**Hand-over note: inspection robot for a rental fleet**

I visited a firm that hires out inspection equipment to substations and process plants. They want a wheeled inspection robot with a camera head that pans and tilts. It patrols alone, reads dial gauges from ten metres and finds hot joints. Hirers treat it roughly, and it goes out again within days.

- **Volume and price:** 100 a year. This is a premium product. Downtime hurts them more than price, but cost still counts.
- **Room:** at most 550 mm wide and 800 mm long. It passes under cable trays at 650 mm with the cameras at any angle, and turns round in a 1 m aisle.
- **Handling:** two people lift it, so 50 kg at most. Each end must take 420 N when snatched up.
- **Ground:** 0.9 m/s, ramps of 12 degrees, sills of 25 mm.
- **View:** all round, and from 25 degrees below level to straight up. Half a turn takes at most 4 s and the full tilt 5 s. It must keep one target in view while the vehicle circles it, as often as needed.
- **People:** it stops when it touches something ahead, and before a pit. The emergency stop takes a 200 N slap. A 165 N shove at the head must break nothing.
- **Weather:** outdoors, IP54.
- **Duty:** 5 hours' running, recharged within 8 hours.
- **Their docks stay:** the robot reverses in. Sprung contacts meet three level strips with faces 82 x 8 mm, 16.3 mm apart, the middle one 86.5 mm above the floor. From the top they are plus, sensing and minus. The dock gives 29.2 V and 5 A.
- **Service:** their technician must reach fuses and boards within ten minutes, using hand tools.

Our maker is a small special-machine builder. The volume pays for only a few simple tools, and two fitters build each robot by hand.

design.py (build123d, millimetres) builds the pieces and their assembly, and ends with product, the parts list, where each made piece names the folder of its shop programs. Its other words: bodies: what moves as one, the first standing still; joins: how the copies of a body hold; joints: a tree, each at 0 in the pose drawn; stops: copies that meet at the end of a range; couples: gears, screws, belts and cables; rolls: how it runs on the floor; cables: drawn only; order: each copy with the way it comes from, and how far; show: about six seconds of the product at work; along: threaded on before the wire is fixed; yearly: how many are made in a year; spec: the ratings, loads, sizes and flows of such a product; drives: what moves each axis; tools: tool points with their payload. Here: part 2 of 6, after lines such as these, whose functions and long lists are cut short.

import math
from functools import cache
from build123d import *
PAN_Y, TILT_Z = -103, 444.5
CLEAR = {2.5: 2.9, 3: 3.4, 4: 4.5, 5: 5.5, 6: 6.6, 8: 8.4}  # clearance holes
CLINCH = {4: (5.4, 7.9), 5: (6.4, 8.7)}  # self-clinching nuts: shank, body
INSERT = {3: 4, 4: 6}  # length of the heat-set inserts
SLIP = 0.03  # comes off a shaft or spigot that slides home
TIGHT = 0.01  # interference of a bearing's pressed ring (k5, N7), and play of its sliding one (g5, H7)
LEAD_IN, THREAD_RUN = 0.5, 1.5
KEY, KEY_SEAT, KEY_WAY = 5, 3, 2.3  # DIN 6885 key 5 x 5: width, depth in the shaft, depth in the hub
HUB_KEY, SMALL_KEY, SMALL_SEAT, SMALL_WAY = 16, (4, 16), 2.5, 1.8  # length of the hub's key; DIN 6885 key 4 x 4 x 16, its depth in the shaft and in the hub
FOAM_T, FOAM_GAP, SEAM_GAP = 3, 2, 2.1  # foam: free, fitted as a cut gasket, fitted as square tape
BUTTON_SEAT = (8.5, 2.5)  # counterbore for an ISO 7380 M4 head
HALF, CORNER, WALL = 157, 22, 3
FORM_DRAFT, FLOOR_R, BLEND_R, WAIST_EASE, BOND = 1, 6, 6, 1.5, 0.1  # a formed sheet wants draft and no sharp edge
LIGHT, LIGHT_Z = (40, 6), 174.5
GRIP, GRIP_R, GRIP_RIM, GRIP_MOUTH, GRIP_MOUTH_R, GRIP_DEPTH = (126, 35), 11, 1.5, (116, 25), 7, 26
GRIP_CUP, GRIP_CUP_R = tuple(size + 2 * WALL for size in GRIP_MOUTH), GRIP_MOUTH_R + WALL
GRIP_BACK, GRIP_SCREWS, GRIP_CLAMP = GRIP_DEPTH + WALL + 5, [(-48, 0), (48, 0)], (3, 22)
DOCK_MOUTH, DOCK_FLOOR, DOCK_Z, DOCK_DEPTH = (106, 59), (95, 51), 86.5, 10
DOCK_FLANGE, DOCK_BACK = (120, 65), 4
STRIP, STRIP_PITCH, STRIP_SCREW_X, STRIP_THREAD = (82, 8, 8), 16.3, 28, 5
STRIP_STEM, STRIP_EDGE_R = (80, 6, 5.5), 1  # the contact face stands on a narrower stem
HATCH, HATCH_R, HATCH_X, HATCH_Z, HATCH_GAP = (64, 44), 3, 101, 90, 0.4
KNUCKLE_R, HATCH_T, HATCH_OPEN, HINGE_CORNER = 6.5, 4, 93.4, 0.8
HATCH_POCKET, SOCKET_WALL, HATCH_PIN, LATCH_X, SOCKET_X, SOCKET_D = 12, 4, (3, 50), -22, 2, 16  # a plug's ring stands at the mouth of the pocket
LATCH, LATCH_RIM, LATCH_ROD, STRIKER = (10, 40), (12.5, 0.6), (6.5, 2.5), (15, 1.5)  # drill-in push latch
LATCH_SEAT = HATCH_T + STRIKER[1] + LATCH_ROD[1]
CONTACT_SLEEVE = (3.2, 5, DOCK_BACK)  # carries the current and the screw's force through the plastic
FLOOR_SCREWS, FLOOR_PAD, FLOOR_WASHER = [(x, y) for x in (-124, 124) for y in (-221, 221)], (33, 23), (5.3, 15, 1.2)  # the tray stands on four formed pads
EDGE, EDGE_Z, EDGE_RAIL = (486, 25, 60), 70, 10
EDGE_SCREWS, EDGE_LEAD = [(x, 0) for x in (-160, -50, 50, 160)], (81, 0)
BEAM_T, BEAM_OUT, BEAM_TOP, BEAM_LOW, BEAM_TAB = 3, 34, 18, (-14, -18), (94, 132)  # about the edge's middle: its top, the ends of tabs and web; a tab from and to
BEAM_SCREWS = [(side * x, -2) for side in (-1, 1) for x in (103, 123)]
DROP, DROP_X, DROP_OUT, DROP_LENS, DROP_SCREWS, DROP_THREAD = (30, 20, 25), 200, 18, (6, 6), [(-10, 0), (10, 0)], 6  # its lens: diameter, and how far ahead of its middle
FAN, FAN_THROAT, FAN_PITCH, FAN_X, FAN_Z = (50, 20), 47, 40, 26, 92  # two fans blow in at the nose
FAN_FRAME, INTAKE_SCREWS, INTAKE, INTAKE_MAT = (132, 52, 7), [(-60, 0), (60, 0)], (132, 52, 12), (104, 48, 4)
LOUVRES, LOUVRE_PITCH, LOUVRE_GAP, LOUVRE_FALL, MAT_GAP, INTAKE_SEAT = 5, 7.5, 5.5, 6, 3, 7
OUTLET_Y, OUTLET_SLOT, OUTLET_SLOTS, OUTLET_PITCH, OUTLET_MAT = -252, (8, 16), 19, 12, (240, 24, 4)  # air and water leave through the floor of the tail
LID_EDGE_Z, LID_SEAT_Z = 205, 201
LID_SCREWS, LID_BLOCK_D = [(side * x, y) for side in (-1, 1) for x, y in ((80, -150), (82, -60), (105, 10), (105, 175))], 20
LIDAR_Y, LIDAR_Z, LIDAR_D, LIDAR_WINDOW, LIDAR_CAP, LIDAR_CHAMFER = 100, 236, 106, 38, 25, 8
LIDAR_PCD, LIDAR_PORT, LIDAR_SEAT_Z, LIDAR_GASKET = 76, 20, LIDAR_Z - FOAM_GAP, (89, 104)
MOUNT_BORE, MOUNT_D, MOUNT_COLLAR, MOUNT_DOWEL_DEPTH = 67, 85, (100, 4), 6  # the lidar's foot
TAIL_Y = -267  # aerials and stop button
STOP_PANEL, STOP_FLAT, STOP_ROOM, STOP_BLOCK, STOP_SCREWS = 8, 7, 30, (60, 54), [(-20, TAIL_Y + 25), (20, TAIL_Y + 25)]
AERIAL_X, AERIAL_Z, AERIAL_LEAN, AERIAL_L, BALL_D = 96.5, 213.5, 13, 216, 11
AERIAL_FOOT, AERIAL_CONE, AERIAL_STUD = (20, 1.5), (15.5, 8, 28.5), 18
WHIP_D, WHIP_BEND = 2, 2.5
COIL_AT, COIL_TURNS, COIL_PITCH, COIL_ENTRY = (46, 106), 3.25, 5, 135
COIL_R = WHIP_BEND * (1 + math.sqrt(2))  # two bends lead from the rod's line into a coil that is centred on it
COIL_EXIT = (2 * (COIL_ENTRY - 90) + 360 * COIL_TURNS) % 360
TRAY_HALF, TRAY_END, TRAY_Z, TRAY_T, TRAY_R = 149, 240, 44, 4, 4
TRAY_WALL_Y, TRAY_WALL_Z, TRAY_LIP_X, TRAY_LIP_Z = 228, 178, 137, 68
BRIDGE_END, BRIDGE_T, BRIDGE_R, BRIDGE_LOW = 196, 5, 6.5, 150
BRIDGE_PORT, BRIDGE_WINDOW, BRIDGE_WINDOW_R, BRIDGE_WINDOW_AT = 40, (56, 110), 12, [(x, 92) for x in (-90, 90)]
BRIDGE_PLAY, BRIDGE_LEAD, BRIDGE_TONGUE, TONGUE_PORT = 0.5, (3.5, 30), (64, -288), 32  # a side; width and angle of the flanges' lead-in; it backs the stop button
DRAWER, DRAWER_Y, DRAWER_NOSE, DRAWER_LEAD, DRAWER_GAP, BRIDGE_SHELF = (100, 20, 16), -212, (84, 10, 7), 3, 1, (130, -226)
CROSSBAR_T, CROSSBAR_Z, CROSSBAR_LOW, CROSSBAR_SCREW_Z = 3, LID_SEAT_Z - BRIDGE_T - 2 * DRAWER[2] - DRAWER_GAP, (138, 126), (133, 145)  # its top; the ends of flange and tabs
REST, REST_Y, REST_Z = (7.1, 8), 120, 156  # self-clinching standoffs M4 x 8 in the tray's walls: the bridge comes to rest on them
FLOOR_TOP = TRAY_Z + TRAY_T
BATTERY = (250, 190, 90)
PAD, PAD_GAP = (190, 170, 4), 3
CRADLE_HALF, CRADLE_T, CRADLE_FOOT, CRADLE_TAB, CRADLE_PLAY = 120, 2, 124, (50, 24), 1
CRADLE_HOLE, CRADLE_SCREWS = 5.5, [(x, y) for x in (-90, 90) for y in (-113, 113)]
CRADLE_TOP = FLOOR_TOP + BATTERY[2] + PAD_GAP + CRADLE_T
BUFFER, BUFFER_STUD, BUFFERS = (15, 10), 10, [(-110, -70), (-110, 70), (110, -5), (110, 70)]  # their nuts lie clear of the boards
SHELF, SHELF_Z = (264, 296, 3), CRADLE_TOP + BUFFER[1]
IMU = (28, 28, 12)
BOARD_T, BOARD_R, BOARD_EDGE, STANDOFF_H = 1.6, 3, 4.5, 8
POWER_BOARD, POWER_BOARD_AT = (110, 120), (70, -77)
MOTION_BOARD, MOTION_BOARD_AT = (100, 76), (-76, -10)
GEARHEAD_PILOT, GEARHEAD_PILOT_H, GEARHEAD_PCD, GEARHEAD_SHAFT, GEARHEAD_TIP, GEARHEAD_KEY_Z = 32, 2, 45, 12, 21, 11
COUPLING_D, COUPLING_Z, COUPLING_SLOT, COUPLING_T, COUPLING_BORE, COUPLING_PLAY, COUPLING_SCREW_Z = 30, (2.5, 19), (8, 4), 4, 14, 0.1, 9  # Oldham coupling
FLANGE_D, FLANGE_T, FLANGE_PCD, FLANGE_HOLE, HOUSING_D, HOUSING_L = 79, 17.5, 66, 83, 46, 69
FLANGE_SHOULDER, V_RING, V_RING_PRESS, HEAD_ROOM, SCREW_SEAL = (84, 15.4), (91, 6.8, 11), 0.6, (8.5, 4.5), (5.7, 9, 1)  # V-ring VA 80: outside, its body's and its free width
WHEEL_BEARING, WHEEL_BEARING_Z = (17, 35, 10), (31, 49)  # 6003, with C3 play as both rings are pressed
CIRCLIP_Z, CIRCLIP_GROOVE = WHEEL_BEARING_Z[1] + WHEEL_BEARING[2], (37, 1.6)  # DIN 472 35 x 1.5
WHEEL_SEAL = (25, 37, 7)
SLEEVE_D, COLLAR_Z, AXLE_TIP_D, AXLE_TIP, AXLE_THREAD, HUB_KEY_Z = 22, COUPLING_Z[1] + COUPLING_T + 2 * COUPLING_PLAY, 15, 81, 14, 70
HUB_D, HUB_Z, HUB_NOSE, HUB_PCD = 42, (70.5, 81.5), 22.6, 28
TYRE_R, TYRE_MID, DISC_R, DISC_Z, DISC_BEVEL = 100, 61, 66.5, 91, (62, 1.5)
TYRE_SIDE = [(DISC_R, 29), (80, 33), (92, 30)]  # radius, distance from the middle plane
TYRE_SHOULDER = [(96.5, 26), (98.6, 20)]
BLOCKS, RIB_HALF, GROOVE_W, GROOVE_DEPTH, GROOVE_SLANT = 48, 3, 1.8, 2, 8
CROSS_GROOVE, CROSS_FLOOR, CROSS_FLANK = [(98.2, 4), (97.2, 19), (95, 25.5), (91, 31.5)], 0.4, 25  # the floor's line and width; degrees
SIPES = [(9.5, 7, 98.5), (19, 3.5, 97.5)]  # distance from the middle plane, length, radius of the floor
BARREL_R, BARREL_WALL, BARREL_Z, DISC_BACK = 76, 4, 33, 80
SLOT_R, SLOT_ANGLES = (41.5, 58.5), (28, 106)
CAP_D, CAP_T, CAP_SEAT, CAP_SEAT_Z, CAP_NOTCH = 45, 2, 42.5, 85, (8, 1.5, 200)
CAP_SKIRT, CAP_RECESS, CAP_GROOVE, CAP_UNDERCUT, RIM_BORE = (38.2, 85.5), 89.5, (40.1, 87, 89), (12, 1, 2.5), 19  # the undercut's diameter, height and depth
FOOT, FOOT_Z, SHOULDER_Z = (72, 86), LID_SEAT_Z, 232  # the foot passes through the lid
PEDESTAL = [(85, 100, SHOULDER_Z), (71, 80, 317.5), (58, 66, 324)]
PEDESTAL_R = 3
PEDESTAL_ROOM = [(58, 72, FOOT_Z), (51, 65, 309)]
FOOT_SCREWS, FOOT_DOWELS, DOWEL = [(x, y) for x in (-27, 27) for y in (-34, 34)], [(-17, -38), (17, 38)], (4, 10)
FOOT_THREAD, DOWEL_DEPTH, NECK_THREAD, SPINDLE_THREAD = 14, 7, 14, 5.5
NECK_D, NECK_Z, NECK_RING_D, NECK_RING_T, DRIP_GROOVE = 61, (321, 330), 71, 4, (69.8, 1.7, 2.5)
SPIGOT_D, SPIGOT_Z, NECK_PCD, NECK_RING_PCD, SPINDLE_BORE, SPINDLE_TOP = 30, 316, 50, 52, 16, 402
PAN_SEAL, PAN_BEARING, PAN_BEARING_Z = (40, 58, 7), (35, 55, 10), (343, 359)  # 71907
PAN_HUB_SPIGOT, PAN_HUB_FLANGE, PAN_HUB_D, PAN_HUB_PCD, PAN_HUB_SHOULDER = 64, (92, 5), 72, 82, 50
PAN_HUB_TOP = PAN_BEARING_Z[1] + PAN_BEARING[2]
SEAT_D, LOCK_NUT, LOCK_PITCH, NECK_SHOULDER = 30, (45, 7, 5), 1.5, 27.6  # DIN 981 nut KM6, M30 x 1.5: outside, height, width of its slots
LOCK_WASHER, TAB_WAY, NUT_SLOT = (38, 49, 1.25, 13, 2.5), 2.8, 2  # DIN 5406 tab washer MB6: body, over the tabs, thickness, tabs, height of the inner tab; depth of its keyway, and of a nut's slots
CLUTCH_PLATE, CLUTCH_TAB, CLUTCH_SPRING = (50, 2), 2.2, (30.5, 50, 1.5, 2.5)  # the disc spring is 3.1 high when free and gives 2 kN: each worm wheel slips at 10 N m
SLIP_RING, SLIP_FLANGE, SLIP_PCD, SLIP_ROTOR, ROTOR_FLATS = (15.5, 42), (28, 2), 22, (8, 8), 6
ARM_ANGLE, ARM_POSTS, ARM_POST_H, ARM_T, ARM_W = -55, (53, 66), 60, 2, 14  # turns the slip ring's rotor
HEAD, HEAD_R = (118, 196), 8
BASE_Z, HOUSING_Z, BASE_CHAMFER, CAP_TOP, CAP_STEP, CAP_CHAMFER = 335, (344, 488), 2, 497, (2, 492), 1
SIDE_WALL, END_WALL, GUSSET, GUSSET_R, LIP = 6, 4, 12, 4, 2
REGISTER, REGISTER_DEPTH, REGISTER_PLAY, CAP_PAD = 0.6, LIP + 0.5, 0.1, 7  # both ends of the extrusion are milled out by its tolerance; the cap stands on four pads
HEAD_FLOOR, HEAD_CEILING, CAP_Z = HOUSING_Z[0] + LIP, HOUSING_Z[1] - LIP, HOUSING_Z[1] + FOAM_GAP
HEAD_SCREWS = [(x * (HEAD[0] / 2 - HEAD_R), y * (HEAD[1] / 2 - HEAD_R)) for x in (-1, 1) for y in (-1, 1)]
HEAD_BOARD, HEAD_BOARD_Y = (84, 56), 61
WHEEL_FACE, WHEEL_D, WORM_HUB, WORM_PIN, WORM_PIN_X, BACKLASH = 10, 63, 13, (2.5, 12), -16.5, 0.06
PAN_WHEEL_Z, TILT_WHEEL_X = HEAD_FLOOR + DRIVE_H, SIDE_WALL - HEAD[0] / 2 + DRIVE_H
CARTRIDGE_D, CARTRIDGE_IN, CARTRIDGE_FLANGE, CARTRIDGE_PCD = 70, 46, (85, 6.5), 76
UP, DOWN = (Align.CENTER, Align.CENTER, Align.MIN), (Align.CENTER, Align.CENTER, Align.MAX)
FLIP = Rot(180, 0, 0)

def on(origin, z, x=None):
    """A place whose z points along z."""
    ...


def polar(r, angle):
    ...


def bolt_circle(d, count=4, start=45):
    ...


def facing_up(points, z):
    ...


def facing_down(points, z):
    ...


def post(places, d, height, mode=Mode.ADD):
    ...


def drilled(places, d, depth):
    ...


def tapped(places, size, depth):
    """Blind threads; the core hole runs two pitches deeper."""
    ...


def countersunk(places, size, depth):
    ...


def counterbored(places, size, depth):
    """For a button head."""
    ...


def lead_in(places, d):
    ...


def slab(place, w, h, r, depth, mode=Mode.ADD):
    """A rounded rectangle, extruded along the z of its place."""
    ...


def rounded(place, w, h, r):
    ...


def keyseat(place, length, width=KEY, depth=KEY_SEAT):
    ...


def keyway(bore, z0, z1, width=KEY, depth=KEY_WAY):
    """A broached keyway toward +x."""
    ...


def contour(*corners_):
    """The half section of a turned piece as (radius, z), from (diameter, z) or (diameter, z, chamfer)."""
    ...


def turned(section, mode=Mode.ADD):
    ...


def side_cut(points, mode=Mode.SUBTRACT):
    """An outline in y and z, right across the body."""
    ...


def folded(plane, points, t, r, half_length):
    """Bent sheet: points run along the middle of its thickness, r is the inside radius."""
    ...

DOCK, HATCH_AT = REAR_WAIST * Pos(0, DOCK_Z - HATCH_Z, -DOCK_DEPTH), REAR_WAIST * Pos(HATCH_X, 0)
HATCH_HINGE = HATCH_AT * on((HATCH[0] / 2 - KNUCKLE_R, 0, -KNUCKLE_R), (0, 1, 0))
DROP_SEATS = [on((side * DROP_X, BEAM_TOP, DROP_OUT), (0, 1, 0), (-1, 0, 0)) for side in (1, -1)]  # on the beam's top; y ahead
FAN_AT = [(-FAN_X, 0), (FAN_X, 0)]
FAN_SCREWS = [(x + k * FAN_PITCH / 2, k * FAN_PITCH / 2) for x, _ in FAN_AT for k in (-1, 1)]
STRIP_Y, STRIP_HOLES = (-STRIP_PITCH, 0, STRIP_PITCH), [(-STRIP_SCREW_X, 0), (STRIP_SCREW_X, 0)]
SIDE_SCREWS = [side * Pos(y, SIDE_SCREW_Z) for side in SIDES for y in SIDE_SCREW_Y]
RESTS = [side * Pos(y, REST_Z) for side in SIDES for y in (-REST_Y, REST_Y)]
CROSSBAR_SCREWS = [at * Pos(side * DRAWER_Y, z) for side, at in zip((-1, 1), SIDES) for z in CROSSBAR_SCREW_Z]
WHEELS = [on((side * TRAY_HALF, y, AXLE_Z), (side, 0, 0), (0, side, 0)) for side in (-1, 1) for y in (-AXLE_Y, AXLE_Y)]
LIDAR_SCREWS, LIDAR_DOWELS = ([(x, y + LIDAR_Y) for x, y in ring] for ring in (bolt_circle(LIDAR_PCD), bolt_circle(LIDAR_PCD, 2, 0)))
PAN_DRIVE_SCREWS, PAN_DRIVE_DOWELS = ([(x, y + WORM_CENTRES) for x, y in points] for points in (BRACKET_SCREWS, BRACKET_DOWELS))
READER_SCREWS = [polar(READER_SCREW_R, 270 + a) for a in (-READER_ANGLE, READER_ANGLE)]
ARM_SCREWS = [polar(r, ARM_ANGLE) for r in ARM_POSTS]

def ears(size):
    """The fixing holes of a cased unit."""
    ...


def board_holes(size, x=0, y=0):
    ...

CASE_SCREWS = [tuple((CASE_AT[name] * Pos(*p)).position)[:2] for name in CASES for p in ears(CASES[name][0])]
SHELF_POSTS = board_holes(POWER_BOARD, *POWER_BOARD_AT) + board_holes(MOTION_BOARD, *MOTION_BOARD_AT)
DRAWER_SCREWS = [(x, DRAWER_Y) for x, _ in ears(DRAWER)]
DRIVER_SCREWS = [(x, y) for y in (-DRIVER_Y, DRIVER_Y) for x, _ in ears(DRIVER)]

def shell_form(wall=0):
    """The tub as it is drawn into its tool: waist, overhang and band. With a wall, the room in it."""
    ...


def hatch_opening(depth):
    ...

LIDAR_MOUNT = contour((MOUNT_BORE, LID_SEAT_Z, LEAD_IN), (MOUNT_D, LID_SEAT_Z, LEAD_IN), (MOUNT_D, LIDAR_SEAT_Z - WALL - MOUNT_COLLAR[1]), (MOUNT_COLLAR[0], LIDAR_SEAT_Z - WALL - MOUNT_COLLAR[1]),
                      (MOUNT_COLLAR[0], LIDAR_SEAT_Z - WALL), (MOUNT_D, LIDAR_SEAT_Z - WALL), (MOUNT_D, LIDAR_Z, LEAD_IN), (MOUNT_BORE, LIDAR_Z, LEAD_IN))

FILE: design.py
@cache
def make_lidar_mount():
    """The lidar is dowelled and screwed to the bridge, metal on metal."""
    with BuildPart() as mount:
        turned(LIDAR_MOUNT)
        drilled(facing_up(bolt_circle(LIDAR_PCD), LIDAR_Z), CLEAR[4], LIDAR_Z - LID_SEAT_Z)
        pins = bolt_circle(LIDAR_PCD, 2, 0)
        drilled(facing_up(pins, LIDAR_Z) + facing_down(pins, LID_SEAT_Z), DOWEL[0] - TIGHT, MOUNT_DOWEL_DEPTH)
    return mount.part


@cache
def make_lidar_gasket():
    """A foam ring round the lidar's screws and port."""
    with BuildPart() as gasket:
        post([Pos()], LIDAR_GASKET[1], FOAM_T)
        post([Pos()], LIDAR_GASKET[0], FOAM_T, Mode.SUBTRACT)
    return gasket.part


@cache
def make_grip():
    """A flush pull, set in from outside: a lift presses its cup on the window's edge and its rim on the wall."""
    with BuildPart() as grip:
        slab(Pos(), *GRIP, GRIP_R, GRIP_RIM)
        fillet(grip.edges().group_by(Axis.Z)[-1], 1)
        slab(Pos(), *GRIP_CUP, GRIP_CUP_R, -GRIP_DEPTH - WALL)
        post(facing_up(GRIP_SCREWS, -GRIP_BACK), 11, GRIP_BACK - GRIP_DEPTH - WALL)
        with BuildPart(mode=Mode.SUBTRACT) as hollow:
            slab(Pos(0, 0, GRIP_RIM), *GRIP_MOUTH, GRIP_MOUTH_R, -GRIP_DEPTH - GRIP_RIM)
            fillet(hollow.edges().group_by(Axis.Z)[0], 5)
        fillet(grip.faces().sort_by(Axis.Z)[-1].inner_wires()[0].edges(), 1.5)
        drilled(facing_down(GRIP_SCREWS, -GRIP_BACK), 5, INSERT[4] + 0.5)
    return grip.part


CLAMP_HALF = GRIP_CUP[0] / 2 + 1.5 + GRIP_CLAMP[0]


@cache
def make_grip_clamp():
    """Screwed on the grip's back, it stands on the wall's inner face.."""
    t, width = GRIP_CLAMP
    with BuildPart() as clamp:
        x, z = CLAMP_HALF - t / 2, -GRIP_BACK - t / 2
        folded(Plane.XZ, [(-x, -WALL), (-x, z), (x, z), (x, -WALL)], t, t, width / 2)
        drilled(facing_up(GRIP_SCREWS, -GRIP_BACK), CLEAR[4], t)
    return clamp.part


@cache
def make_fan_frame():
    """Bonded behind the nose."""
    with BuildPart() as frame:
        slab(Pos(), *FAN_FRAME[:2], 5, -FAN_FRAME[2])
        for points, d in ((FAN_AT, FAN_THROAT), (FAN_SCREWS, 4), (INTAKE_SCREWS, 5)):
            drilled(facing_up(points, 0), d, FAN_FRAME[2])
    return frame.part


@cache
def make_intake_grille():
    """Its louvres shed rain, and it holds the filter mat on the nose.."""
    with BuildPart() as grille_:
        slab(Pos(), *INTAKE[:2], 5, INTAKE[2])
        chamfer(grille_.edges().group_by(Axis.Z)[-1], 1)
        slab(Pos(), INTAKE_MAT[0] + 0.4, INTAKE_MAT[1] + 0.4, 3, MAT_GAP, Mode.SUBTRACT)
        with BuildSketch(Plane.YZ):
            with GridLocations(LOUVRE_PITCH, 0, LOUVRES, 1):
                Polygon(*[(fall / 2 + way * LOUVRE_GAP / 2, z) for fall, z, way in ((LOUVRE_FALL, MAT_GAP, -1), (LOUVRE_FALL, MAT_GAP, 1), (-LOUVRE_FALL, INTAKE[2], 1), (-LOUVRE_FALL, INTAKE[2], -1))], align=None)
        extrude(amount=FAN_X + FAN_THROAT / 2, both=True, mode=Mode.SUBTRACT)
        drilled(facing_up(INTAKE_SCREWS, INTAKE[2]), CLEAR[4], INTAKE[2])
        drilled(facing_up(INTAKE_SCREWS, INTAKE[2]), BUTTON_SEAT[0], INTAKE[2] - INTAKE_SEAT)
    return grille_.part


BEAM_BACK = 2  # the beam's top stands so far, plus twice its sheet, off the shell's corners
BEAM_GAP = INTAKE[2] + 6  # and off its middle, where the grille comes out
BEAM_WEB_HOLES = [(EDGE_SCREWS, CLEAR[4]), ([EDGE_LEAD], 7)]
BEAM_NOTCHES = [(0, 2 * BEAM_TAB[0], BEAM_GAP), *((side * (EDGE[0] / 2 + BEAM_TAB[1]) / 2, EDGE[0] / 2 - BEAM_TAB[1], 2 * BEAM_T + BEAM_BACK) for side in (-1, 1))]  # middle, width, depth


@cache
def make_edge_beam():
    """Holds safety edge and drop sensors ahead of nose and tyres."""
    with BuildPart() as beam:
        near, far, top = BEAM_T / 2, BEAM_OUT - BEAM_T / 2, BEAM_TOP - BEAM_T / 2
        folded(Plane.YZ, [(BEAM_LOW[0], near), (top, near), (top, far), (BEAM_LOW[1], far)], BEAM_T, BEAM_T, EDGE[0] / 2)
        for x, width, depth in BEAM_NOTCHES:
            with Locations((x, 0)):
                Box(width, 2 * BEAM_TOP, depth, align=UP, mode=Mode.SUBTRACT)
        drilled(facing_up(BEAM_SCREWS, BEAM_T), CLINCH[5][0], BEAM_T)
        for points, d in BEAM_WEB_HOLES:
            drilled(facing_up(points, BEAM_OUT), d, BEAM_T)
        drilled([seat * Pos(*p) for seat in DROP_SEATS for p in DROP_SCREWS], CLEAR[3], BEAM_T)
    return beam.part


def filter_mat(size):
    with BuildPart() as mat:
        slab(Pos(), *size[:2], 3, size[2])
    return mat.part


@cache
def make_intake_mat():
    return filter_mat(INTAKE_MAT)


@cache
def make_outlet_mat():
    return filter_mat(OUTLET_MAT)


@cache
def make_hatch():
    hinge = HATCH_AT.inverse() * HATCH_HINGE
    with BuildPart() as hatch:
        with Locations((-KNUCKLE_R / 2, 0, 0)):
            Box(HATCH[0] - KNUCKLE_R, HATCH[1], HATCH_T, align=DOWN)
        with Locations(hinge):
            Cylinder(KNUCKLE_R, HATCH[1])
        slab(Pos(0, 0, 1), *HATCH, HATCH_R, -3 * KNUCKLE_R, Mode.INTERSECT)
        with Locations(hinge):
            Cylinder(HATCH_PIN[0] / 2 + 0.15, HATCH[1], mode=Mode.SUBTRACT)
    return hatch.part


@cache
def make_socket_box():
    """Bonded behind the hatch's opening."""
    behind = HATCH_AT * Pos(0, 0, -WALL - BOND)
    with BuildPart() as box:
        slab(behind, HATCH[0] + 6, HATCH[1] + 7, 5, WALL + BOND - HATCH_POCKET - SOCKET_WALL)
        slab(behind * Pos(-2, -1), HATCH[0] + 10, HATCH[1] + 12, 5, -2)
        add(shell_form(WALL + BOND), mode=Mode.INTERSECT)
        hatch_opening(HATCH_POCKET)
        with Locations(HATCH_HINGE):
            Cylinder(KNUCKLE_R + HATCH_GAP, HATCH[1] + 2 * HATCH_GAP, mode=Mode.SUBTRACT)
        post([HATCH_AT * Pos(LATCH_X, 0, -HATCH_POCKET)], STRIKER[0], HATCH_POCKET - LATCH_SEAT)
        with Locations(HATCH_HINGE):
            Cylinder(HATCH_PIN[0] / 2 + 0.05, HATCH[1] + 20, mode=Mode.SUBTRACT)
        drilled([HATCH_AT * Pos(SOCKET_X, 0, -HATCH_POCKET)], SOCKET_D + 0.4, SOCKET_WALL)
        drilled([HATCH_AT * Pos(LATCH_X, 0, -LATCH_SEAT)], LATCH[0] + 0.3, HATCH_POCKET)
    return box.part


@cache
def make_status_lens():
    with BuildPart() as lens:
        slab(Pos(), *LIGHT, LIGHT[1], WALL)
    return lens.part


@cache
def make_dock_tray():
    """The back of the charging recess, bonded behind its window; it carries the strips."""
    behind = DOCK * Pos(0, 0, DOCK_DEPTH - WALL - BOND)
    with BuildPart() as tray:
        slab(behind * Pos(0, -1.5), *DOCK_FLANGE, 7, -2)  # it ends under the overhang
        slab(behind, DOCK_MOUTH[0] + 4, DOCK_MOUTH[1] + 3, 7, WALL + BOND - DOCK_DEPTH - DOCK_BACK)
        loft([rounded(DOCK, *DOCK_FLOOR, 3), rounded(behind, *DOCK_MOUTH, 6)], mode=Mode.SUBTRACT)
        for (x, _), d in zip(STRIP_HOLES, (CONTACT_SLEEVE[1] + 0.3, CLEAR[3] + 0.2)):
            drilled([DOCK * Pos(x, y) for y in STRIP_Y], d, DOCK_BACK)
    return tray.part


@cache
def make_charging_strip():
    with BuildPart() as strip:
        slab(Pos(), *STRIP_STEM[:2], 2, STRIP_STEM[2])
        slab(Pos(0, 0, STRIP_STEM[2]), *STRIP[:2], 3, STRIP[2] - STRIP_STEM[2])
        fillet(strip.edges().group_by(Axis.Z)[-1], STRIP_EDGE_R)
        tapped(facing_down(STRIP_HOLES, 0), 3, STRIP_THREAD)
    return strip.part


AERIAL_BASE = contour((0, -AERIAL_STUD), (8, -AERIAL_STUD, 0.8), (8, 0), (AERIAL_FOOT[0], 0), (*AERIAL_FOOT, 0.4), (AERIAL_CONE[0], AERIAL_FOOT[1]), AERIAL_CONE[1:], (0, AERIAL_CONE[2]))


@cache
def make_aerial_base():
    with BuildPart() as base:
        turned(AERIAL_BASE)
    return base.part


BALL_FLAT = 5.2  # below the ball's centre
COIL_H = 2 * WHIP_BEND + COIL_TURNS * COIL_PITCH


@cache
def make_whip():
    """A rod with two loading coils; each coil's exit is its entry, upside down."""
    knee, start = (WHIP_BEND, 0, WHIP_BEND), Pos(0, 0, WHIP_BEND) * Rot(0, 0, COIL_ENTRY - 90)
    with BuildPart() as entry:
        with BuildSketch():
            Circle(WHIP_D / 2)
        revolve(axis=Axis((WHIP_BEND, 0, 0), (0, 1, 0)), revolution_arc=90)
        with BuildSketch(Plane(knee, z_dir=(1, 0, 0))):
            Circle(WHIP_D / 2)
        revolve(axis=Axis((WHIP_BEND, WHIP_BEND, 0), (0, 0, 1)), revolution_arc=COIL_ENTRY)
    with BuildPart() as turns:
        with BuildLine():
            Helix(COIL_PITCH, COIL_TURNS * COIL_PITCH, COIL_R)
        with BuildSketch(Plane.XZ):
            with Locations((COIL_R, 0)):
                Circle(WHIP_D / 2)
        sweep(is_frenet=True)
    with BuildPart() as whip:
        ends = [AERIAL_CONE[2], *(z + h for z in COIL_AT for h in (0, COIL_H)), AERIAL_L - BALL_FLAT]
        for low, high in zip(ends[::2], ends[1::2]):
            post([Pos(0, 0, low)], WHIP_D, high - low)
        with Locations(*[(0, 0, z) for z in COIL_AT]):
            add([entry.part, start * turns.part, Pos(0, 0, COIL_H) * Rot(0, 0, COIL_EXIT) * FLIP * entry.part])
    return whip.part


@cache
def make_aerial_ball():
    with BuildPart() as ball:
        Sphere(BALL_D / 2)
        split(bisect_by=Plane.XY.offset(-BALL_FLAT))
    return ball.part


# ================================================================ chassis
@cache
def make_tray():
    with BuildPart() as tray:
        x, y, z = TRAY_HALF - TRAY_T / 2, TRAY_END - TRAY_T / 2, TRAY_Z + TRAY_T / 2
        folded(Plane.XZ, [(-x, TRAY_WALL_Z), (-x, z), (x, z), (x, TRAY_WALL_Z)], TRAY_T, TRAY_R, TRAY_WALL_Y)
        folded(Plane.YZ, [(-y, TRAY_LIP_Z), (-y, z), (y, z), (y, TRAY_LIP_Z)], TRAY_T, TRAY_R, TRAY_LIP_X)
        for points, d in TRAY_WHEEL_HOLES:
            drilled([at * Pos(*p) for at in WHEELS for p in points], d, TRAY_T)
        for places, d in TRAY_WALL_HOLES:
            drilled(places, d, TRAY_T)
        for points, d in TRAY_FLOOR_HOLES:
            drilled(facing_up(points, FLOOR_TOP), d, TRAY_T)
    return tray.part


TRAY_WHEEL_HOLES = [([(0, 0)], GEARHEAD_PILOT + 0.4), (bolt_circle(GEARHEAD_PCD, start=0), CLEAR[4]), (bolt_circle(FLANGE_PCD), CLINCH[5][0])]
TRAY_WALL_HOLES = [(SIDE_SCREWS, CLEAR[5] + 0.5), (RESTS, REST[0]), (CROSSBAR_SCREWS, CLINCH[4][0])]
TRAY_FLOOR_HOLES = [(FLOOR_SCREWS, CLINCH[5][0]), (CRADLE_SCREWS + DRIVER_SCREWS, CLINCH[4][0])]
BRIDGE_HALF = TRAY_HALF - TRAY_T - BRIDGE_PLAY
BRIDGE_HOLES = [([(x, y + PAN_Y) for x, y in FOOT_SCREWS], CLEAR[6]), (LID_SCREWS + STOP_SCREWS + LIDAR_SCREWS, 5), ([(0, PAN_Y)], BRIDGE_PORT), ([(0, LIDAR_Y)], LIDAR_PORT), ([(0, TAIL_Y + 2)], TONGUE_PORT)]
BRIDGE_DOWELS, BRIDGE_SIDE_THREADS = [(x, y + PAN_Y) for x, y in FOOT_DOWELS], [at * Pos(0, 0, BRIDGE_HALF - TRAY_HALF) for at in SIDE_SCREWS]
LEAD_H, VEE_Z = BRIDGE_LEAD[0] / math.tan(math.radians(BRIDGE_LEAD[1])), REST_Z + REST[0] / math.sqrt(2)
BRIDGE_NOTCHES = [[(y + way * (VEE_Z - z + spare), z) for way, z in ((-1, BRIDGE_LOW - 1), *top, (1, BRIDGE_LOW - 1))]  # a vee finds the rear rest, a flat the front one
                  for y, spare, top in ((-REST_Y, 0, [(0, VEE_Z)]), (REST_Y, 2, [(way, REST_Z + REST[0] / 2) for way in (-1, 1)]))]


@cache
def make_bridge():
    """Carries pedestal, lidar and lid, and closes the tray into a box."""
    with BuildPart() as bridge:
        x, z = BRIDGE_HALF - BRIDGE_T / 2, LID_SEAT_Z - BRIDGE_T / 2
        folded(Plane.XZ, [(-x, BRIDGE_LOW), (-x, z), (x, z), (x, BRIDGE_LOW)], BRIDGE_T, BRIDGE_R, BRIDGE_END)
        for width, end in (BRIDGE_TONGUE, BRIDGE_SHELF):
            slab(Pos(0, end / 2, LID_SEAT_Z), width, -end, 8, -BRIDGE_T)
        for points, d in (*BRIDGE_HOLES, (BRIDGE_DOWELS + LIDAR_DOWELS, DOWEL[0] + 0.02), (ears(IMU) + DRAWER_SCREWS, 3)):
            drilled(facing_up(points, LID_SEAT_Z), d, BRIDGE_T)
        for at in facing_up(BRIDGE_WINDOW_AT, LID_SEAT_Z):
            slab(at, *BRIDGE_WINDOW, BRIDGE_WINDOW_R, -BRIDGE_T, Mode.SUBTRACT)
        with BuildSketch(Plane.XZ):
            Polygon((BRIDGE_HALF - BRIDGE_LEAD[0], BRIDGE_LOW), (BRIDGE_HALF, BRIDGE_LOW), (BRIDGE_HALF, BRIDGE_LOW + LEAD_H), align=None)
            mirror(about=Plane.YZ)
        extrude(amount=BRIDGE_END, both=True, mode=Mode.SUBTRACT)
        for notch in BRIDGE_NOTCHES:
            side_cut(notch)
        drilled(BRIDGE_SIDE_THREADS, 5, BRIDGE_T)
    return bridge.part


CROSSBAR_HALF, CROSSBAR_BACK = TRAY_HALF - TRAY_T, DRAWER_Y - DRAWER[1] / 2 - 2 * CROSSBAR_T


@cache
def make_crossbar():
    """Ties the tray's walls behind the deck, and carries the drawer socket."""
    with BuildPart() as bar:
        x, y, z = CROSSBAR_HALF - CROSSBAR_T / 2, CROSSBAR_BACK + CROSSBAR_T / 2, CROSSBAR_Z - CROSSBAR_T / 2
        folded(Plane.XZ.offset(-DRAWER_Y), [(-x, CROSSBAR_LOW[1]), (-x, z), (x, z), (x, CROSSBAR_LOW[1])], CROSSBAR_T, CROSSBAR_T, DRAWER[1] / 2)
        folded(Plane.YZ, [(y, CROSSBAR_LOW[0]), (y, z), (DRAWER_Y, z)], CROSSBAR_T, CROSSBAR_T, TRAY_LIP_X)
        drilled(CROSSBAR_SCREWS, CLEAR[4], TRAY_T + CROSSBAR_T)
        drilled(facing_up(DRAWER_SCREWS, CROSSBAR_Z), 3, CROSSBAR_T)
    return bar.part


@cache
def make_cradle():
    """Holds the battery down on the tray and carries the electronics deck."""
    with BuildPart() as cradle:
        x, y = ((size + CRADLE_T) / 2 + CRADLE_PLAY for size in BATTERY[:2])
        low, top = FLOOR_TOP + CRADLE_T / 2, CRADLE_TOP - CRADLE_T / 2
        folded(Plane.YZ, [(-CRADLE_FOOT, low), (-y, low), (-y, top), (y, top), (y, low), (CRADLE_FOOT, low)], CRADLE_T, CRADLE_T, CRADLE_HALF)
        folded(Plane.XZ, [(-x, CRADLE_TOP - CRADLE_TAB[1]), (-x, top), (x, top), (x, CRADLE_TOP - CRADLE_TAB[1])], CRADLE_T, CRADLE_T, CRADLE_TAB[0] / 2)
        drilled(facing_up(CRADLE_SCREWS, FLOOR_TOP + CRADLE_T), CRADLE_HOLE, CRADLE_T)
        drilled(facing_up(BUFFERS, CRADLE_TOP), CLEAR[4], CRADLE_T)
    return cradle.part


@cache
def make_battery_pad():
    with BuildPart() as pad:
        slab(Pos(), *PAD[:2], 10, PAD[2])
    return pad.part


@cache
def make_deck():
    with BuildPart() as deck:
        slab(Pos(), *SHELF[:2], 10, SHELF[2])
        drilled(facing_up(BUFFERS, SHELF[2]), CLEAR[4], SHELF[2])
        drilled(facing_up(CASE_SCREWS + SHELF_POSTS, SHELF[2]), 3, SHELF[2])
    return deck.part


def bare_board(size):
    with BuildPart() as board:
        slab(Pos(), *size, BOARD_R, BOARD_T)
        drilled(facing_up(board_holes(size), BOARD_T), 3.2, BOARD_T)
    return board.part


@cache
def make_power_board():
    return bare_board(POWER_BOARD)


@cache
def make_motion_board():
    return bare_board(MOTION_BOARD)


@cache
def make_head_board():
    return bare_board(HEAD_BOARD)


# ================================================================ wheels and their axles
WHEEL_SEAT, WHEEL_JOURNAL = WHEEL_BEARING[1] - TIGHT, WHEEL_BEARING[0] + TIGHT
BEARING_HOUSING = contour(
    (GEARHEAD_PILOT + SLIP, 0, LEAD_IN), (FLANGE_D, 0, 1), (FLANGE_D, FLANGE_SHOULDER[1]), FLANGE_SHOULDER, (FLANGE_SHOULDER[0], FLANGE_T, LEAD_IN),
    (HOUSING_D, FLANGE_T, 2), (HOUSING_D, HOUSING_L, 1), (WHEEL_SEAL[1], HOUSING_L, LEAD_IN), (WHEEL_SEAL[1], HOUSING_L - WHEEL_SEAL[2]), (WHEEL_SEAT, HOUSING_L - WHEEL_SEAL[2], 0.3),
    (WHEEL_SEAT, CIRCLIP_Z + CIRCLIP_GROOVE[1]), (CIRCLIP_GROOVE[0], CIRCLIP_Z + CIRCLIP_GROOVE[1]), (CIRCLIP_GROOVE[0], CIRCLIP_Z), (WHEEL_SEAT, CIRCLIP_Z),
    (WHEEL_SEAT, WHEEL_BEARING_Z[0]), (GEARHEAD_PILOT + SLIP, WHEEL_BEARING_Z[0]))


@cache
def make_bearing_housing():
    with BuildPart() as housing:
        turned(BEARING_HOUSING)
        drilled(facing_up(bolt_circle(FLANGE_PCD), FLANGE_T), CLEAR[5], FLANGE_T)
        drilled(facing_down(bolt_circle(GEARHEAD_PCD, start=0), 0), *HEAD_ROOM)  # over the gearhead's screws
    return housing.part


ON_SHAFT = on((0, 0, 0), (1, 0, 0), (0, 0, 1))  # a keyseat's frame: x along the shaft, z out through the shaft's +x

COUPLING_HUB = contour((GEARHEAD_SHAFT, COUPLING_Z[0], LEAD_IN), (COUPLING_D, COUPLING_Z[0], LEAD_IN), (COUPLING_D, COUPLING_Z[1], LEAD_IN), (GEARHEAD_SHAFT, COUPLING_Z[1], LEAD_IN))
COUPLING_SCREW = on((COUPLING_D / 2, 0, COUPLING_SCREW_Z), (1, 0, 0))


def coupling_slot(face):
    """Across a coupling's face, along the y of its place, with a lead-in."""
    w, depth = COUPLING_SLOT[0] / 2, COUPLING_SLOT[1]
    with BuildSketch(Plane(face * Rot(90, 0, 0))) as section:
        Polygon((-w, -depth), (w, -depth), (w, -LEAD_IN), (w + LEAD_IN, 0), (-w - LEAD_IN, 0), (-w, -LEAD_IN), align=None)
    extrude(section.sketch, amount=COUPLING_D, both=True, mode=Mode.SUBTRACT)


@cache
def make_coupling_hub():
    """Keyed on the gearhead's shaft."""
    with BuildPart() as hub:
        turned(COUPLING_HUB)
        coupling_slot(Pos(0, 0, COUPLING_Z[1]))
        keyway(GEARHEAD_SHAFT, *COUPLING_Z, SMALL_KEY[0], SMALL_WAY)
        drilled([COUPLING_SCREW], 4, (COUPLING_D - GEARHEAD_SHAFT) / 2)
    return hub.part


TONGUE_W, TONGUE_H = COUPLING_SLOT[0] - SLIP, COUPLING_SLOT[1] - 2 * COUPLING_PLAY
COUPLING_DISC = contour((COUPLING_BORE, -TONGUE_H), (COUPLING_D, -TONGUE_H), (COUPLING_D, COUPLING_T + TONGUE_H), (COUPLING_BORE, COUPLING_T + TONGUE_H))


@cache
def make_coupling_disc():
    """Its crossed tongues slide, greased, in hub and axle, and take up the offset between them."""
    with BuildPart() as disc:
        turned(COUPLING_DISC)
        with Locations(FLIP, Pos(0, 0, COUPLING_T) * Rot(0, 0, 90)):
            with GridLocations(COUPLING_D / 2 + TONGUE_W, 0, 2, 1):
                Box(COUPLING_D / 2, COUPLING_D, TONGUE_H, align=UP, mode=Mode.SUBTRACT)
    return disc.part


AXLE = contour(
    (0, COLLAR_Z), (COUPLING_D, COLLAR_Z, LEAD_IN), (COUPLING_D, WHEEL_BEARING_Z[0] - 1), (SLEEVE_D, WHEEL_BEARING_Z[0] - 1), (SLEEVE_D, WHEEL_BEARING_Z[0]),
    (WHEEL_JOURNAL, WHEEL_BEARING_Z[0]), (WHEEL_JOURNAL, CIRCLIP_Z - 0.3, LEAD_IN), (AXLE_TIP_D - SLIP, CIRCLIP_Z - 0.3), (AXLE_TIP_D - SLIP, AXLE_TIP, LEAD_IN), (0, AXLE_TIP))


@cache
def make_axle():
    with BuildPart() as axle:
        turned(AXLE)
        tapped([Pos(0, 0, AXLE_TIP)], 6, AXLE_THREAD)
        keyseat(Pos(AXLE_TIP_D / 2, 0, HUB_KEY_Z) * ON_SHAFT, HUB_KEY)
        coupling_slot(Pos(0, 0, COLLAR_Z) * Rot(0, 0, 90) * FLIP)
    return axle.part


SPACER_L = WHEEL_BEARING_Z[1] - WHEEL_BEARING_Z[0] - WHEEL_BEARING[2]
BEARING_SPACER = contour((WHEEL_BEARING[0] + 0.2, 0), (SLEEVE_D, 0), (SLEEVE_D, SPACER_L, 0.3), (WHEEL_BEARING[0] + 0.2, SPACER_L, 0.3))


@cache
def make_bearing_spacer():
    with BuildPart() as spacer:
        turned(BEARING_SPACER)
    return spacer.part


HUB = contour((AXLE_TIP_D, CIRCLIP_Z, 0.3), (HUB_NOSE, CIRCLIP_Z), (HUB_NOSE, CIRCLIP_Z + 1), (WHEEL_SEAL[0], CIRCLIP_Z + 3.5), (WHEEL_SEAL[0], HUB_Z[0]),
              (HUB_D - SLIP, HUB_Z[0], LEAD_IN), (HUB_D - SLIP, HUB_Z[1], LEAD_IN), (AXLE_TIP_D, HUB_Z[1], 0.3))


@cache
def make_hub():
    with BuildPart() as hub:
        turned(HUB)
        keyway(AXLE_TIP_D, CIRCLIP_Z, HUB_Z[1])
        drilled(facing_up(bolt_circle(HUB_PCD), HUB_Z[1]), 5, HUB_Z[1] - HUB_Z[0])
    return hub.part


BEAD = [(BARREL_R, DISC_BACK + 1), (DISC_R, DISC_BACK + 5)]  # the cone that the tyre's lip lies on
WHEEL_RIM = contour(
    (RIM_BORE, HUB_Z[1]), (HUB_D, HUB_Z[1]), (HUB_D, DISC_BACK, LEAD_IN), (2 * DISC_R - 2, DISC_BACK), (2 * (BARREL_R - BARREL_WALL), DISC_BACK - 3),
    (2 * (BARREL_R - BARREL_WALL), BARREL_Z, LEAD_IN), (2 * BARREL_R, BARREL_Z, LEAD_IN), *((2 * r, z) for r, z in BEAD), (2 * DISC_R, DISC_Z - DISC_BEVEL[1]), (2 * DISC_BEVEL[0], DISC_Z),
    (CAP_SEAT, DISC_Z, LEAD_IN), (CAP_SEAT, CAP_SEAT_Z), (RIM_BORE, CAP_SEAT_Z))


@cache
def make_rim():
    with BuildPart() as rim:
        turned(WHEEL_RIM)
        with BuildSketch() as slot:
            tip, heel, inner = polar(SLOT_R[1], SLOT_ANGLES[0]), polar(SLOT_R[1], SLOT_ANGLES[1]), polar(SLOT_R[0], SLOT_ANGLES[1] + 2)
            with BuildLine():
                RadiusArc(heel, tip, SLOT_R[1])
                Polyline(tip, inner, heel)
            make_face()
            fillet(slot.vertices().sort_by(Axis.X)[:2], 5)
            fillet(slot.vertices().sort_by(Axis.X)[-1], 1.6)  # a sharp tip
        cutter = extrude(amount=DISC_Z, dir=(0, 0, 1), mode=Mode.PRIVATE)
        with PolarLocations(0, 4):
            add(cutter, mode=Mode.SUBTRACT)
        drilled(facing_up(bolt_circle(HUB_PCD), CAP_SEAT_Z), CLEAR[5], CAP_SEAT_Z - HUB_Z[1])
    return rim.part


def tyre_section():
    side, shoulder = ([[(r, TYRE_MID + way * z) for r, z in points] for way in (1, -1)] for points in (TYRE_SIDE, TYRE_SHOULDER))
    inner = (BARREL_R, side[1][1][1] + 0.4)
    with BuildSketch(Plane.XZ) as section:
        with BuildLine():
            ThreePointArc(*side[0])
            ThreePointArc(inner, *side[1][1:])
            for wall, arc in zip(side, shoulder):
                ThreePointArc(wall[2], *arc)
            ThreePointArc(shoulder[0][1], (TYRE_R, TYRE_MID), shoulder[1][1])
            Polyline(inner, *BEAD, side[0][0])
        make_face()
        with Locations(*[(TYRE_R, TYRE_MID + way * (RIB_HALF + GROOVE_W / 2)) for way in (-1, 1)]):
            Rectangle(2 * GROOVE_DEPTH, GROOVE_W, mode=Mode.SUBTRACT)  # either side of the centre rib
    return section.sketch


@cache
def make_tyre():
    """A solid cushion tyre, bonded to the rim."""
    with BuildPart() as block:  # the grooves of one tread block
        for r, z in CROSS_GROOVE:
            with BuildSketch(Plane.XY.offset(z)):
                with Locations((r, -z * math.tan(math.radians(GROOVE_SLANT)))):
                    Polygon(*[(out, way * (CROSS_FLOOR / 2 + out * math.tan(math.radians(CROSS_FLANK)))) for out, way in ((0, -1), (3, -1), (3, 1), (0, 1))], align=None)
        loft(ruled=True)
        for z, length, floor in SIPES:
            with Locations(Rot(0, 0, 180 / BLOCKS) * Pos(floor, -z * math.tan(math.radians(GROOVE_SLANT)), z)):
                Box(4, length, GROOVE_W - 0.2, align=(Align.MIN, Align.CENTER, Align.CENTER))
    with BuildPart() as tyre:
        revolve(tyre_section(), Axis.Z)
        with Locations(*[Pos(0, 0, TYRE_MID) * Rot(0, 0, 360 * k / BLOCKS) * side for k in range(BLOCKS) for side in (Pos(), FLIP)]):
            add(block.part, mode=Mode.SUBTRACT, clean=False)
    return tyre.part


CENTRE_CAP = contour(
    (0, CAP_RECESS), (CAP_SKIRT[0], CAP_RECESS), CAP_SKIRT, (CAP_SEAT - 0.1, CAP_SKIRT[1], LEAD_IN), (CAP_SEAT - 0.1, CAP_GROOVE[1]), CAP_GROOVE[:2], CAP_GROOVE[::2],
    (CAP_SEAT - 0.1, CAP_GROOVE[2]), (CAP_SEAT - 0.1, DISC_Z), (CAP_D, DISC_Z), (CAP_D, DISC_Z + CAP_T, LEAD_IN), (0, DISC_Z + CAP_T))
UNDERCUT_AT = Pos(*polar(CAP_D / 2 - CAP_NOTCH[1] - CAP_UNDERCUT[2] + CAP_UNDERCUT[0] / 2, CAP_NOTCH[2]), DISC_Z)


@cache
def make_centre_cap():
    with BuildPart() as cap:
        turned(CENTRE_CAP)
        slab(Rot(0, 0, CAP_NOTCH[2]) * Pos(CAP_D / 2 - CAP_NOTCH[1] + 3.25, 0, DISC_Z), 6, CAP_NOTCH[0], 1.6, CAP_T, Mode.SUBTRACT)  # for a lever
        post([UNDERCUT_AT], *CAP_UNDERCUT[:2], Mode.SUBTRACT)  # its blade goes in under this lip
    return cap.part


# ================================================================ pedestal and pan joint, about the pan axis
DRAFT = 1.5


def pedestal_block(stock=0):
    """The outside; with stock, the raw casting, which parts at the shoulder and is milled on top, shoulder and foot."""
    spread = 2 * math.tan(math.radians(DRAFT)) * bool(stock)
    (a, b, low), (w, h, top) = PEDESTAL[0], PEDESTAL[-1]
    levels = [(a + spread * stock, b + spread * stock, low - stock), *PEDESTAL, (w - 2 * stock, h - 2 * stock, top + stock)] if stock else PEDESTAL
    with BuildPart() as body:
        loft([rounded(Pos(0, 0, z), a, b, PEDESTAL_R) for a, b, z in levels], ruled=True)
        loft([rounded(Pos(0, 0, z - stock), *(v + 2 * stock + spread * (z - FOOT_Z) for v in FOOT), PEDESTAL_R + stock) for z in (FOOT_Z, SHOULDER_Z)])
        if stock:
            fillet(body.faces().filter_by(Plane.XY).sort_by(Axis.Z)[1].inner_wires()[0].edges(), 2)
    return body.part


def pedestal_room():
    (a, b, low), (c, d, high) = PEDESTAL_ROOM
    with BuildPart() as room:
        loft([rounded(Pos(0, 0, low), a, b, a / 2 - 2), rounded(Pos(0, 0, high), c, d, c / 2 - 2)])
        fillet(room.edges().group_by(Axis.Z)[-1], 3)
    return room.part


@cache
def make_pedestal():
    neck = [Pos(0, 0, NECK_Z[0])]
    with BuildPart() as pedestal:
        add(pedestal_block())
        add(pedestal_room(), mode=Mode.SUBTRACT)
        post(neck, NECK_D + 1, 5, Mode.SUBTRACT)
        drilled(neck, SPIGOT_D, NECK_Z[0] - PEDESTAL_ROOM[1][2] + 1)
        lead_in(neck, SPIGOT_D)
        drilled(facing_up(bolt_circle(NECK_PCD), NECK_Z[0]), 4, NECK_THREAD)
        tapped(facing_down(FOOT_SCREWS, FOOT_Z), 6, FOOT_THREAD)
        drilled(facing_down(FOOT_DOWELS, FOOT_Z), DOWEL[0] - TIGHT, DOWEL_DEPTH)
    return pedestal.part


@cache
def make_pedestal_gasket():
    with BuildPart() as gasket:
        slab(Pos(), *PEDESTAL[0][:2], PEDESTAL_R, FOAM_T)
        slab(Pos(), FOOT[0] + 3, FOOT[1] + 3, PEDESTAL_R + 1, FOAM_T, Mode.SUBTRACT)
    return gasket.part


PLATE_OFF = WHEEL_FACE / 2 + CLUTCH_PLATE[1]  # from a worm wheel's middle to the back of a clutch plate
SPRING_OFF = PLATE_OFF + CLUTCH_SPRING[3]  # and to the spring's narrow end, where the tab washer lies
PAN_NUT_Z, PAN_SEAT, PAN_JOURNAL = PAN_WHEEL_Z + SPRING_OFF + LOCK_WASHER[2], PAN_BEARING[1] - TIGHT, PAN_BEARING[0] - TIGHT  # the inner rings slide on, and the nut clamps them
PAN_THREAD = (SPINDLE_TOP, PAN_NUT_Z - 2)
SPINDLE = contour(
    (SPINDLE_BORE, SPIGOT_Z, LEAD_IN), (SPIGOT_D - SLIP, SPIGOT_Z, LEAD_IN), (SPIGOT_D - SLIP, NECK_Z[0]), (NECK_D, NECK_Z[0], 0.3), (NECK_D, NECK_Z[1], 0.3), (PAN_SEAL[0], NECK_Z[1]),
    (PAN_SEAL[0], PAN_BEARING_Z[0], 0.8), (PAN_JOURNAL, PAN_BEARING_Z[0]), (PAN_JOURNAL, PAN_HUB_TOP - 0.5, LEAD_IN), (SEAT_D - SLIP, PAN_HUB_TOP - 0.5),
    (SEAT_D - SLIP, PAN_THREAD[1] - THREAD_RUN), (SEAT_D, PAN_THREAD[1]), (SEAT_D, SPINDLE_TOP, 1), (SPINDLE_BORE, SPINDLE_TOP, LEAD_IN))
PAN_KEYWAY = (PAN_WHEEL_Z - PLATE_OFF - KEY / 2, SPINDLE_TOP + KEY / 2)  # for the tabs of clutch plates and washer
NECK_COUNTERBORE = (8, 4.4)  # its drill passes the seal's track 1 clear


@cache
def make_spindle():
    """Stands on the pedestal; its flange is the bright neck."""
    with BuildPart() as spindle:
        turned(SPINDLE)
        drilled(facing_up(bolt_circle(NECK_PCD), NECK_Z[1]), CLEAR[4], NECK_Z[1] - NECK_Z[0])
        drilled(facing_up(bolt_circle(NECK_PCD), NECK_Z[1]), *NECK_COUNTERBORE)
        tapped(facing_up(bolt_circle(NECK_RING_PCD, start=0), NECK_Z[1]), 3, SPINDLE_THREAD)
        tapped(facing_up(bolt_circle(SLIP_PCD, 3, 60), SPINDLE_TOP), 2.5, SPINDLE_THREAD)
        keyseat(Pos(SEAT_D / 2, 0, sum(PAN_KEYWAY) / 2) * ON_SHAFT, PAN_KEYWAY[1] - PAN_KEYWAY[0], KEY, TAB_WAY)
    return spindle.part


PAN_SPACER_L = PAN_BEARING_Z[1] - PAN_BEARING_Z[0] - PAN_BEARING[2]
PAN_SPACER = contour((PAN_BEARING[0] + 0.2, 0), (PAN_SEAL[0] + 1, 0), (PAN_SEAL[0] + 1, PAN_SPACER_L, 0.3), (PAN_BEARING[0] + 0.2, PAN_SPACER_L, 0.3))


@cache
def make_pan_spacer():
    """Matched to the hub's shoulder: the nut's force passes through it, and the balls keep their own preload."""
    with BuildPart() as spacer:
        turned(PAN_SPACER)
    return spacer.part


NECK_RING = contour((PAN_SEAL[0] + 0.2, 0, 0.3), (NECK_RING_D, 0, LEAD_IN), (NECK_RING_D, DRIP_GROOVE[1]), DRIP_GROOVE[:2], DRIP_GROOVE[::2], (NECK_RING_D, DRIP_GROOVE[2]),
                    (NECK_RING_D, NECK_RING_T, LEAD_IN), (PAN_SEAL[0] + 0.2, NECK_RING_T))


@cache
def make_neck_ring():
    """A rain skirt with a drip groove, close under the head."""
    with BuildPart() as ring:
        turned(NECK_RING)
        countersunk(facing_up(bolt_circle(NECK_RING_PCD, start=0), NECK_RING_T), 3, NECK_RING_T)
    return ring.part


PAN_HUB = contour(
    (PAN_SEAT, BASE_Z + PAN_SEAL[2], 0.3), (PAN_SEAL[1], BASE_Z + PAN_SEAL[2]), (PAN_SEAL[1], BASE_Z, LEAD_IN),
    (PAN_HUB_SPIGOT - SLIP, BASE_Z, LEAD_IN), (PAN_HUB_SPIGOT - SLIP, HEAD_FLOOR), (PAN_HUB_FLANGE[0], HEAD_FLOOR, LEAD_IN),
    (PAN_HUB_FLANGE[0], HEAD_FLOOR + PAN_HUB_FLANGE[1], LEAD_IN), (PAN_HUB_D, HEAD_FLOOR + PAN_HUB_FLANGE[1]), (PAN_HUB_D, PAN_HUB_TOP, LEAD_IN), (PAN_SEAT, PAN_HUB_TOP, LEAD_IN),
    (PAN_SEAT, PAN_BEARING_Z[1]), (PAN_HUB_SHOULDER, PAN_BEARING_Z[1]), (PAN_HUB_SHOULDER, PAN_BEARING_Z[0] + PAN_BEARING[2]), (PAN_SEAT, PAN_BEARING_Z[0] + PAN_BEARING[2]))
READER_THREAD = 6


@cache
def make_pan_hub():
    with BuildPart() as hub:
        turned(PAN_HUB)
        drilled(facing_up(bolt_circle(PAN_HUB_PCD), HEAD_FLOOR + PAN_HUB_FLANGE[1]), CLEAR[4], PAN_HUB_FLANGE[1])
        tapped(facing_up(READER_SCREWS, PAN_HUB_TOP), 2.5, READER_THREAD)
    return hub.part


@cache
def make_slip_ring_arm():
    with BuildPart() as arm:
        slab(Pos(ARM_POSTS[1] / 2, 0), ARM_POSTS[1] + ARM_W, ARM_W, ARM_W, ARM_T)
        drilled(facing_up([(r, 0) for r in ARM_POSTS], ARM_T), CLEAR[3], ARM_T)
        slab(Pos(), SLIP_ROTOR[0] + 0.4, SLIP_ROTOR[0] - 1.7, 0.5, ARM_T, Mode.SUBTRACT)  # over the rotor's flats
    return arm.part


# ================================================================ head, about the pan axis
def head_room(z, play=0):
    """The inside of the housing, with a gusset for the screws in each corner."""
    with BuildSketch(Plane.XY.offset(z)) as room:
        Rectangle(HEAD[0] - 2 * (SIDE_WALL + play), HEAD[1] - 2 * (END_WALL + play))
        chamfer(room.vertices(), GUSSET)
        fillet(room.vertices(), GUSSET_R)
    return room.sketch


def cap_pads(z, play=0):
    """Round the screws, and joined to the lip."""
    with BuildSketch(Plane.XY.offset(z)) as pads:
        for x, y in HEAD_SCREWS:
            SlotCenterPoint((x - math.copysign(2, x), y - math.copysign(2, y)), (x, y), CAP_PAD + 2 * play)
    return pads.sketch


BASE_THREAD, CAP_THREAD, PORT_THREAD, SPOT_FACE = 7, 7, 12, CARTRIDGE_FLANGE[0] + 0.6


@cache
def make_head_base():
    with BuildPart() as base:
        slab(Pos(0, 0, BASE_Z), *HEAD, HEAD_R, HOUSING_Z[0] - BASE_Z)
        chamfer(base.edges().group_by(Axis.Z)[0], BASE_CHAMFER)
        extrude(head_room(HOUSING_Z[0], REGISTER_PLAY - REGISTER), amount=LIP)
        chamfer(base.edges().group_by(Axis.Z)[-1], LEAD_IN)
        drilled([Pos(0, 0, HEAD_FLOOR)], PAN_HUB_SPIGOT, HEAD_FLOOR - BASE_Z)
        lead_in([Pos(0, 0, HEAD_FLOOR)], PAN_HUB_SPIGOT)
        countersunk(facing_down(HEAD_SCREWS, BASE_Z), 4, HEAD_FLOOR - BASE_Z)
        counterbored(facing_down(PAN_DRIVE_SCREWS, BASE_Z), 4, HEAD_FLOOR - BASE_Z)
        drilled(facing_up(PAN_DRIVE_DOWELS, HEAD_FLOOR), DOWEL[0] + 0.02, HEAD_FLOOR - BASE_Z)
        tapped(facing_up(bolt_circle(PAN_HUB_PCD), HEAD_FLOOR), 4, BASE_THREAD)
        tapped(facing_up(ARM_SCREWS, HEAD_FLOOR), 3, BASE_THREAD)
    return base.part
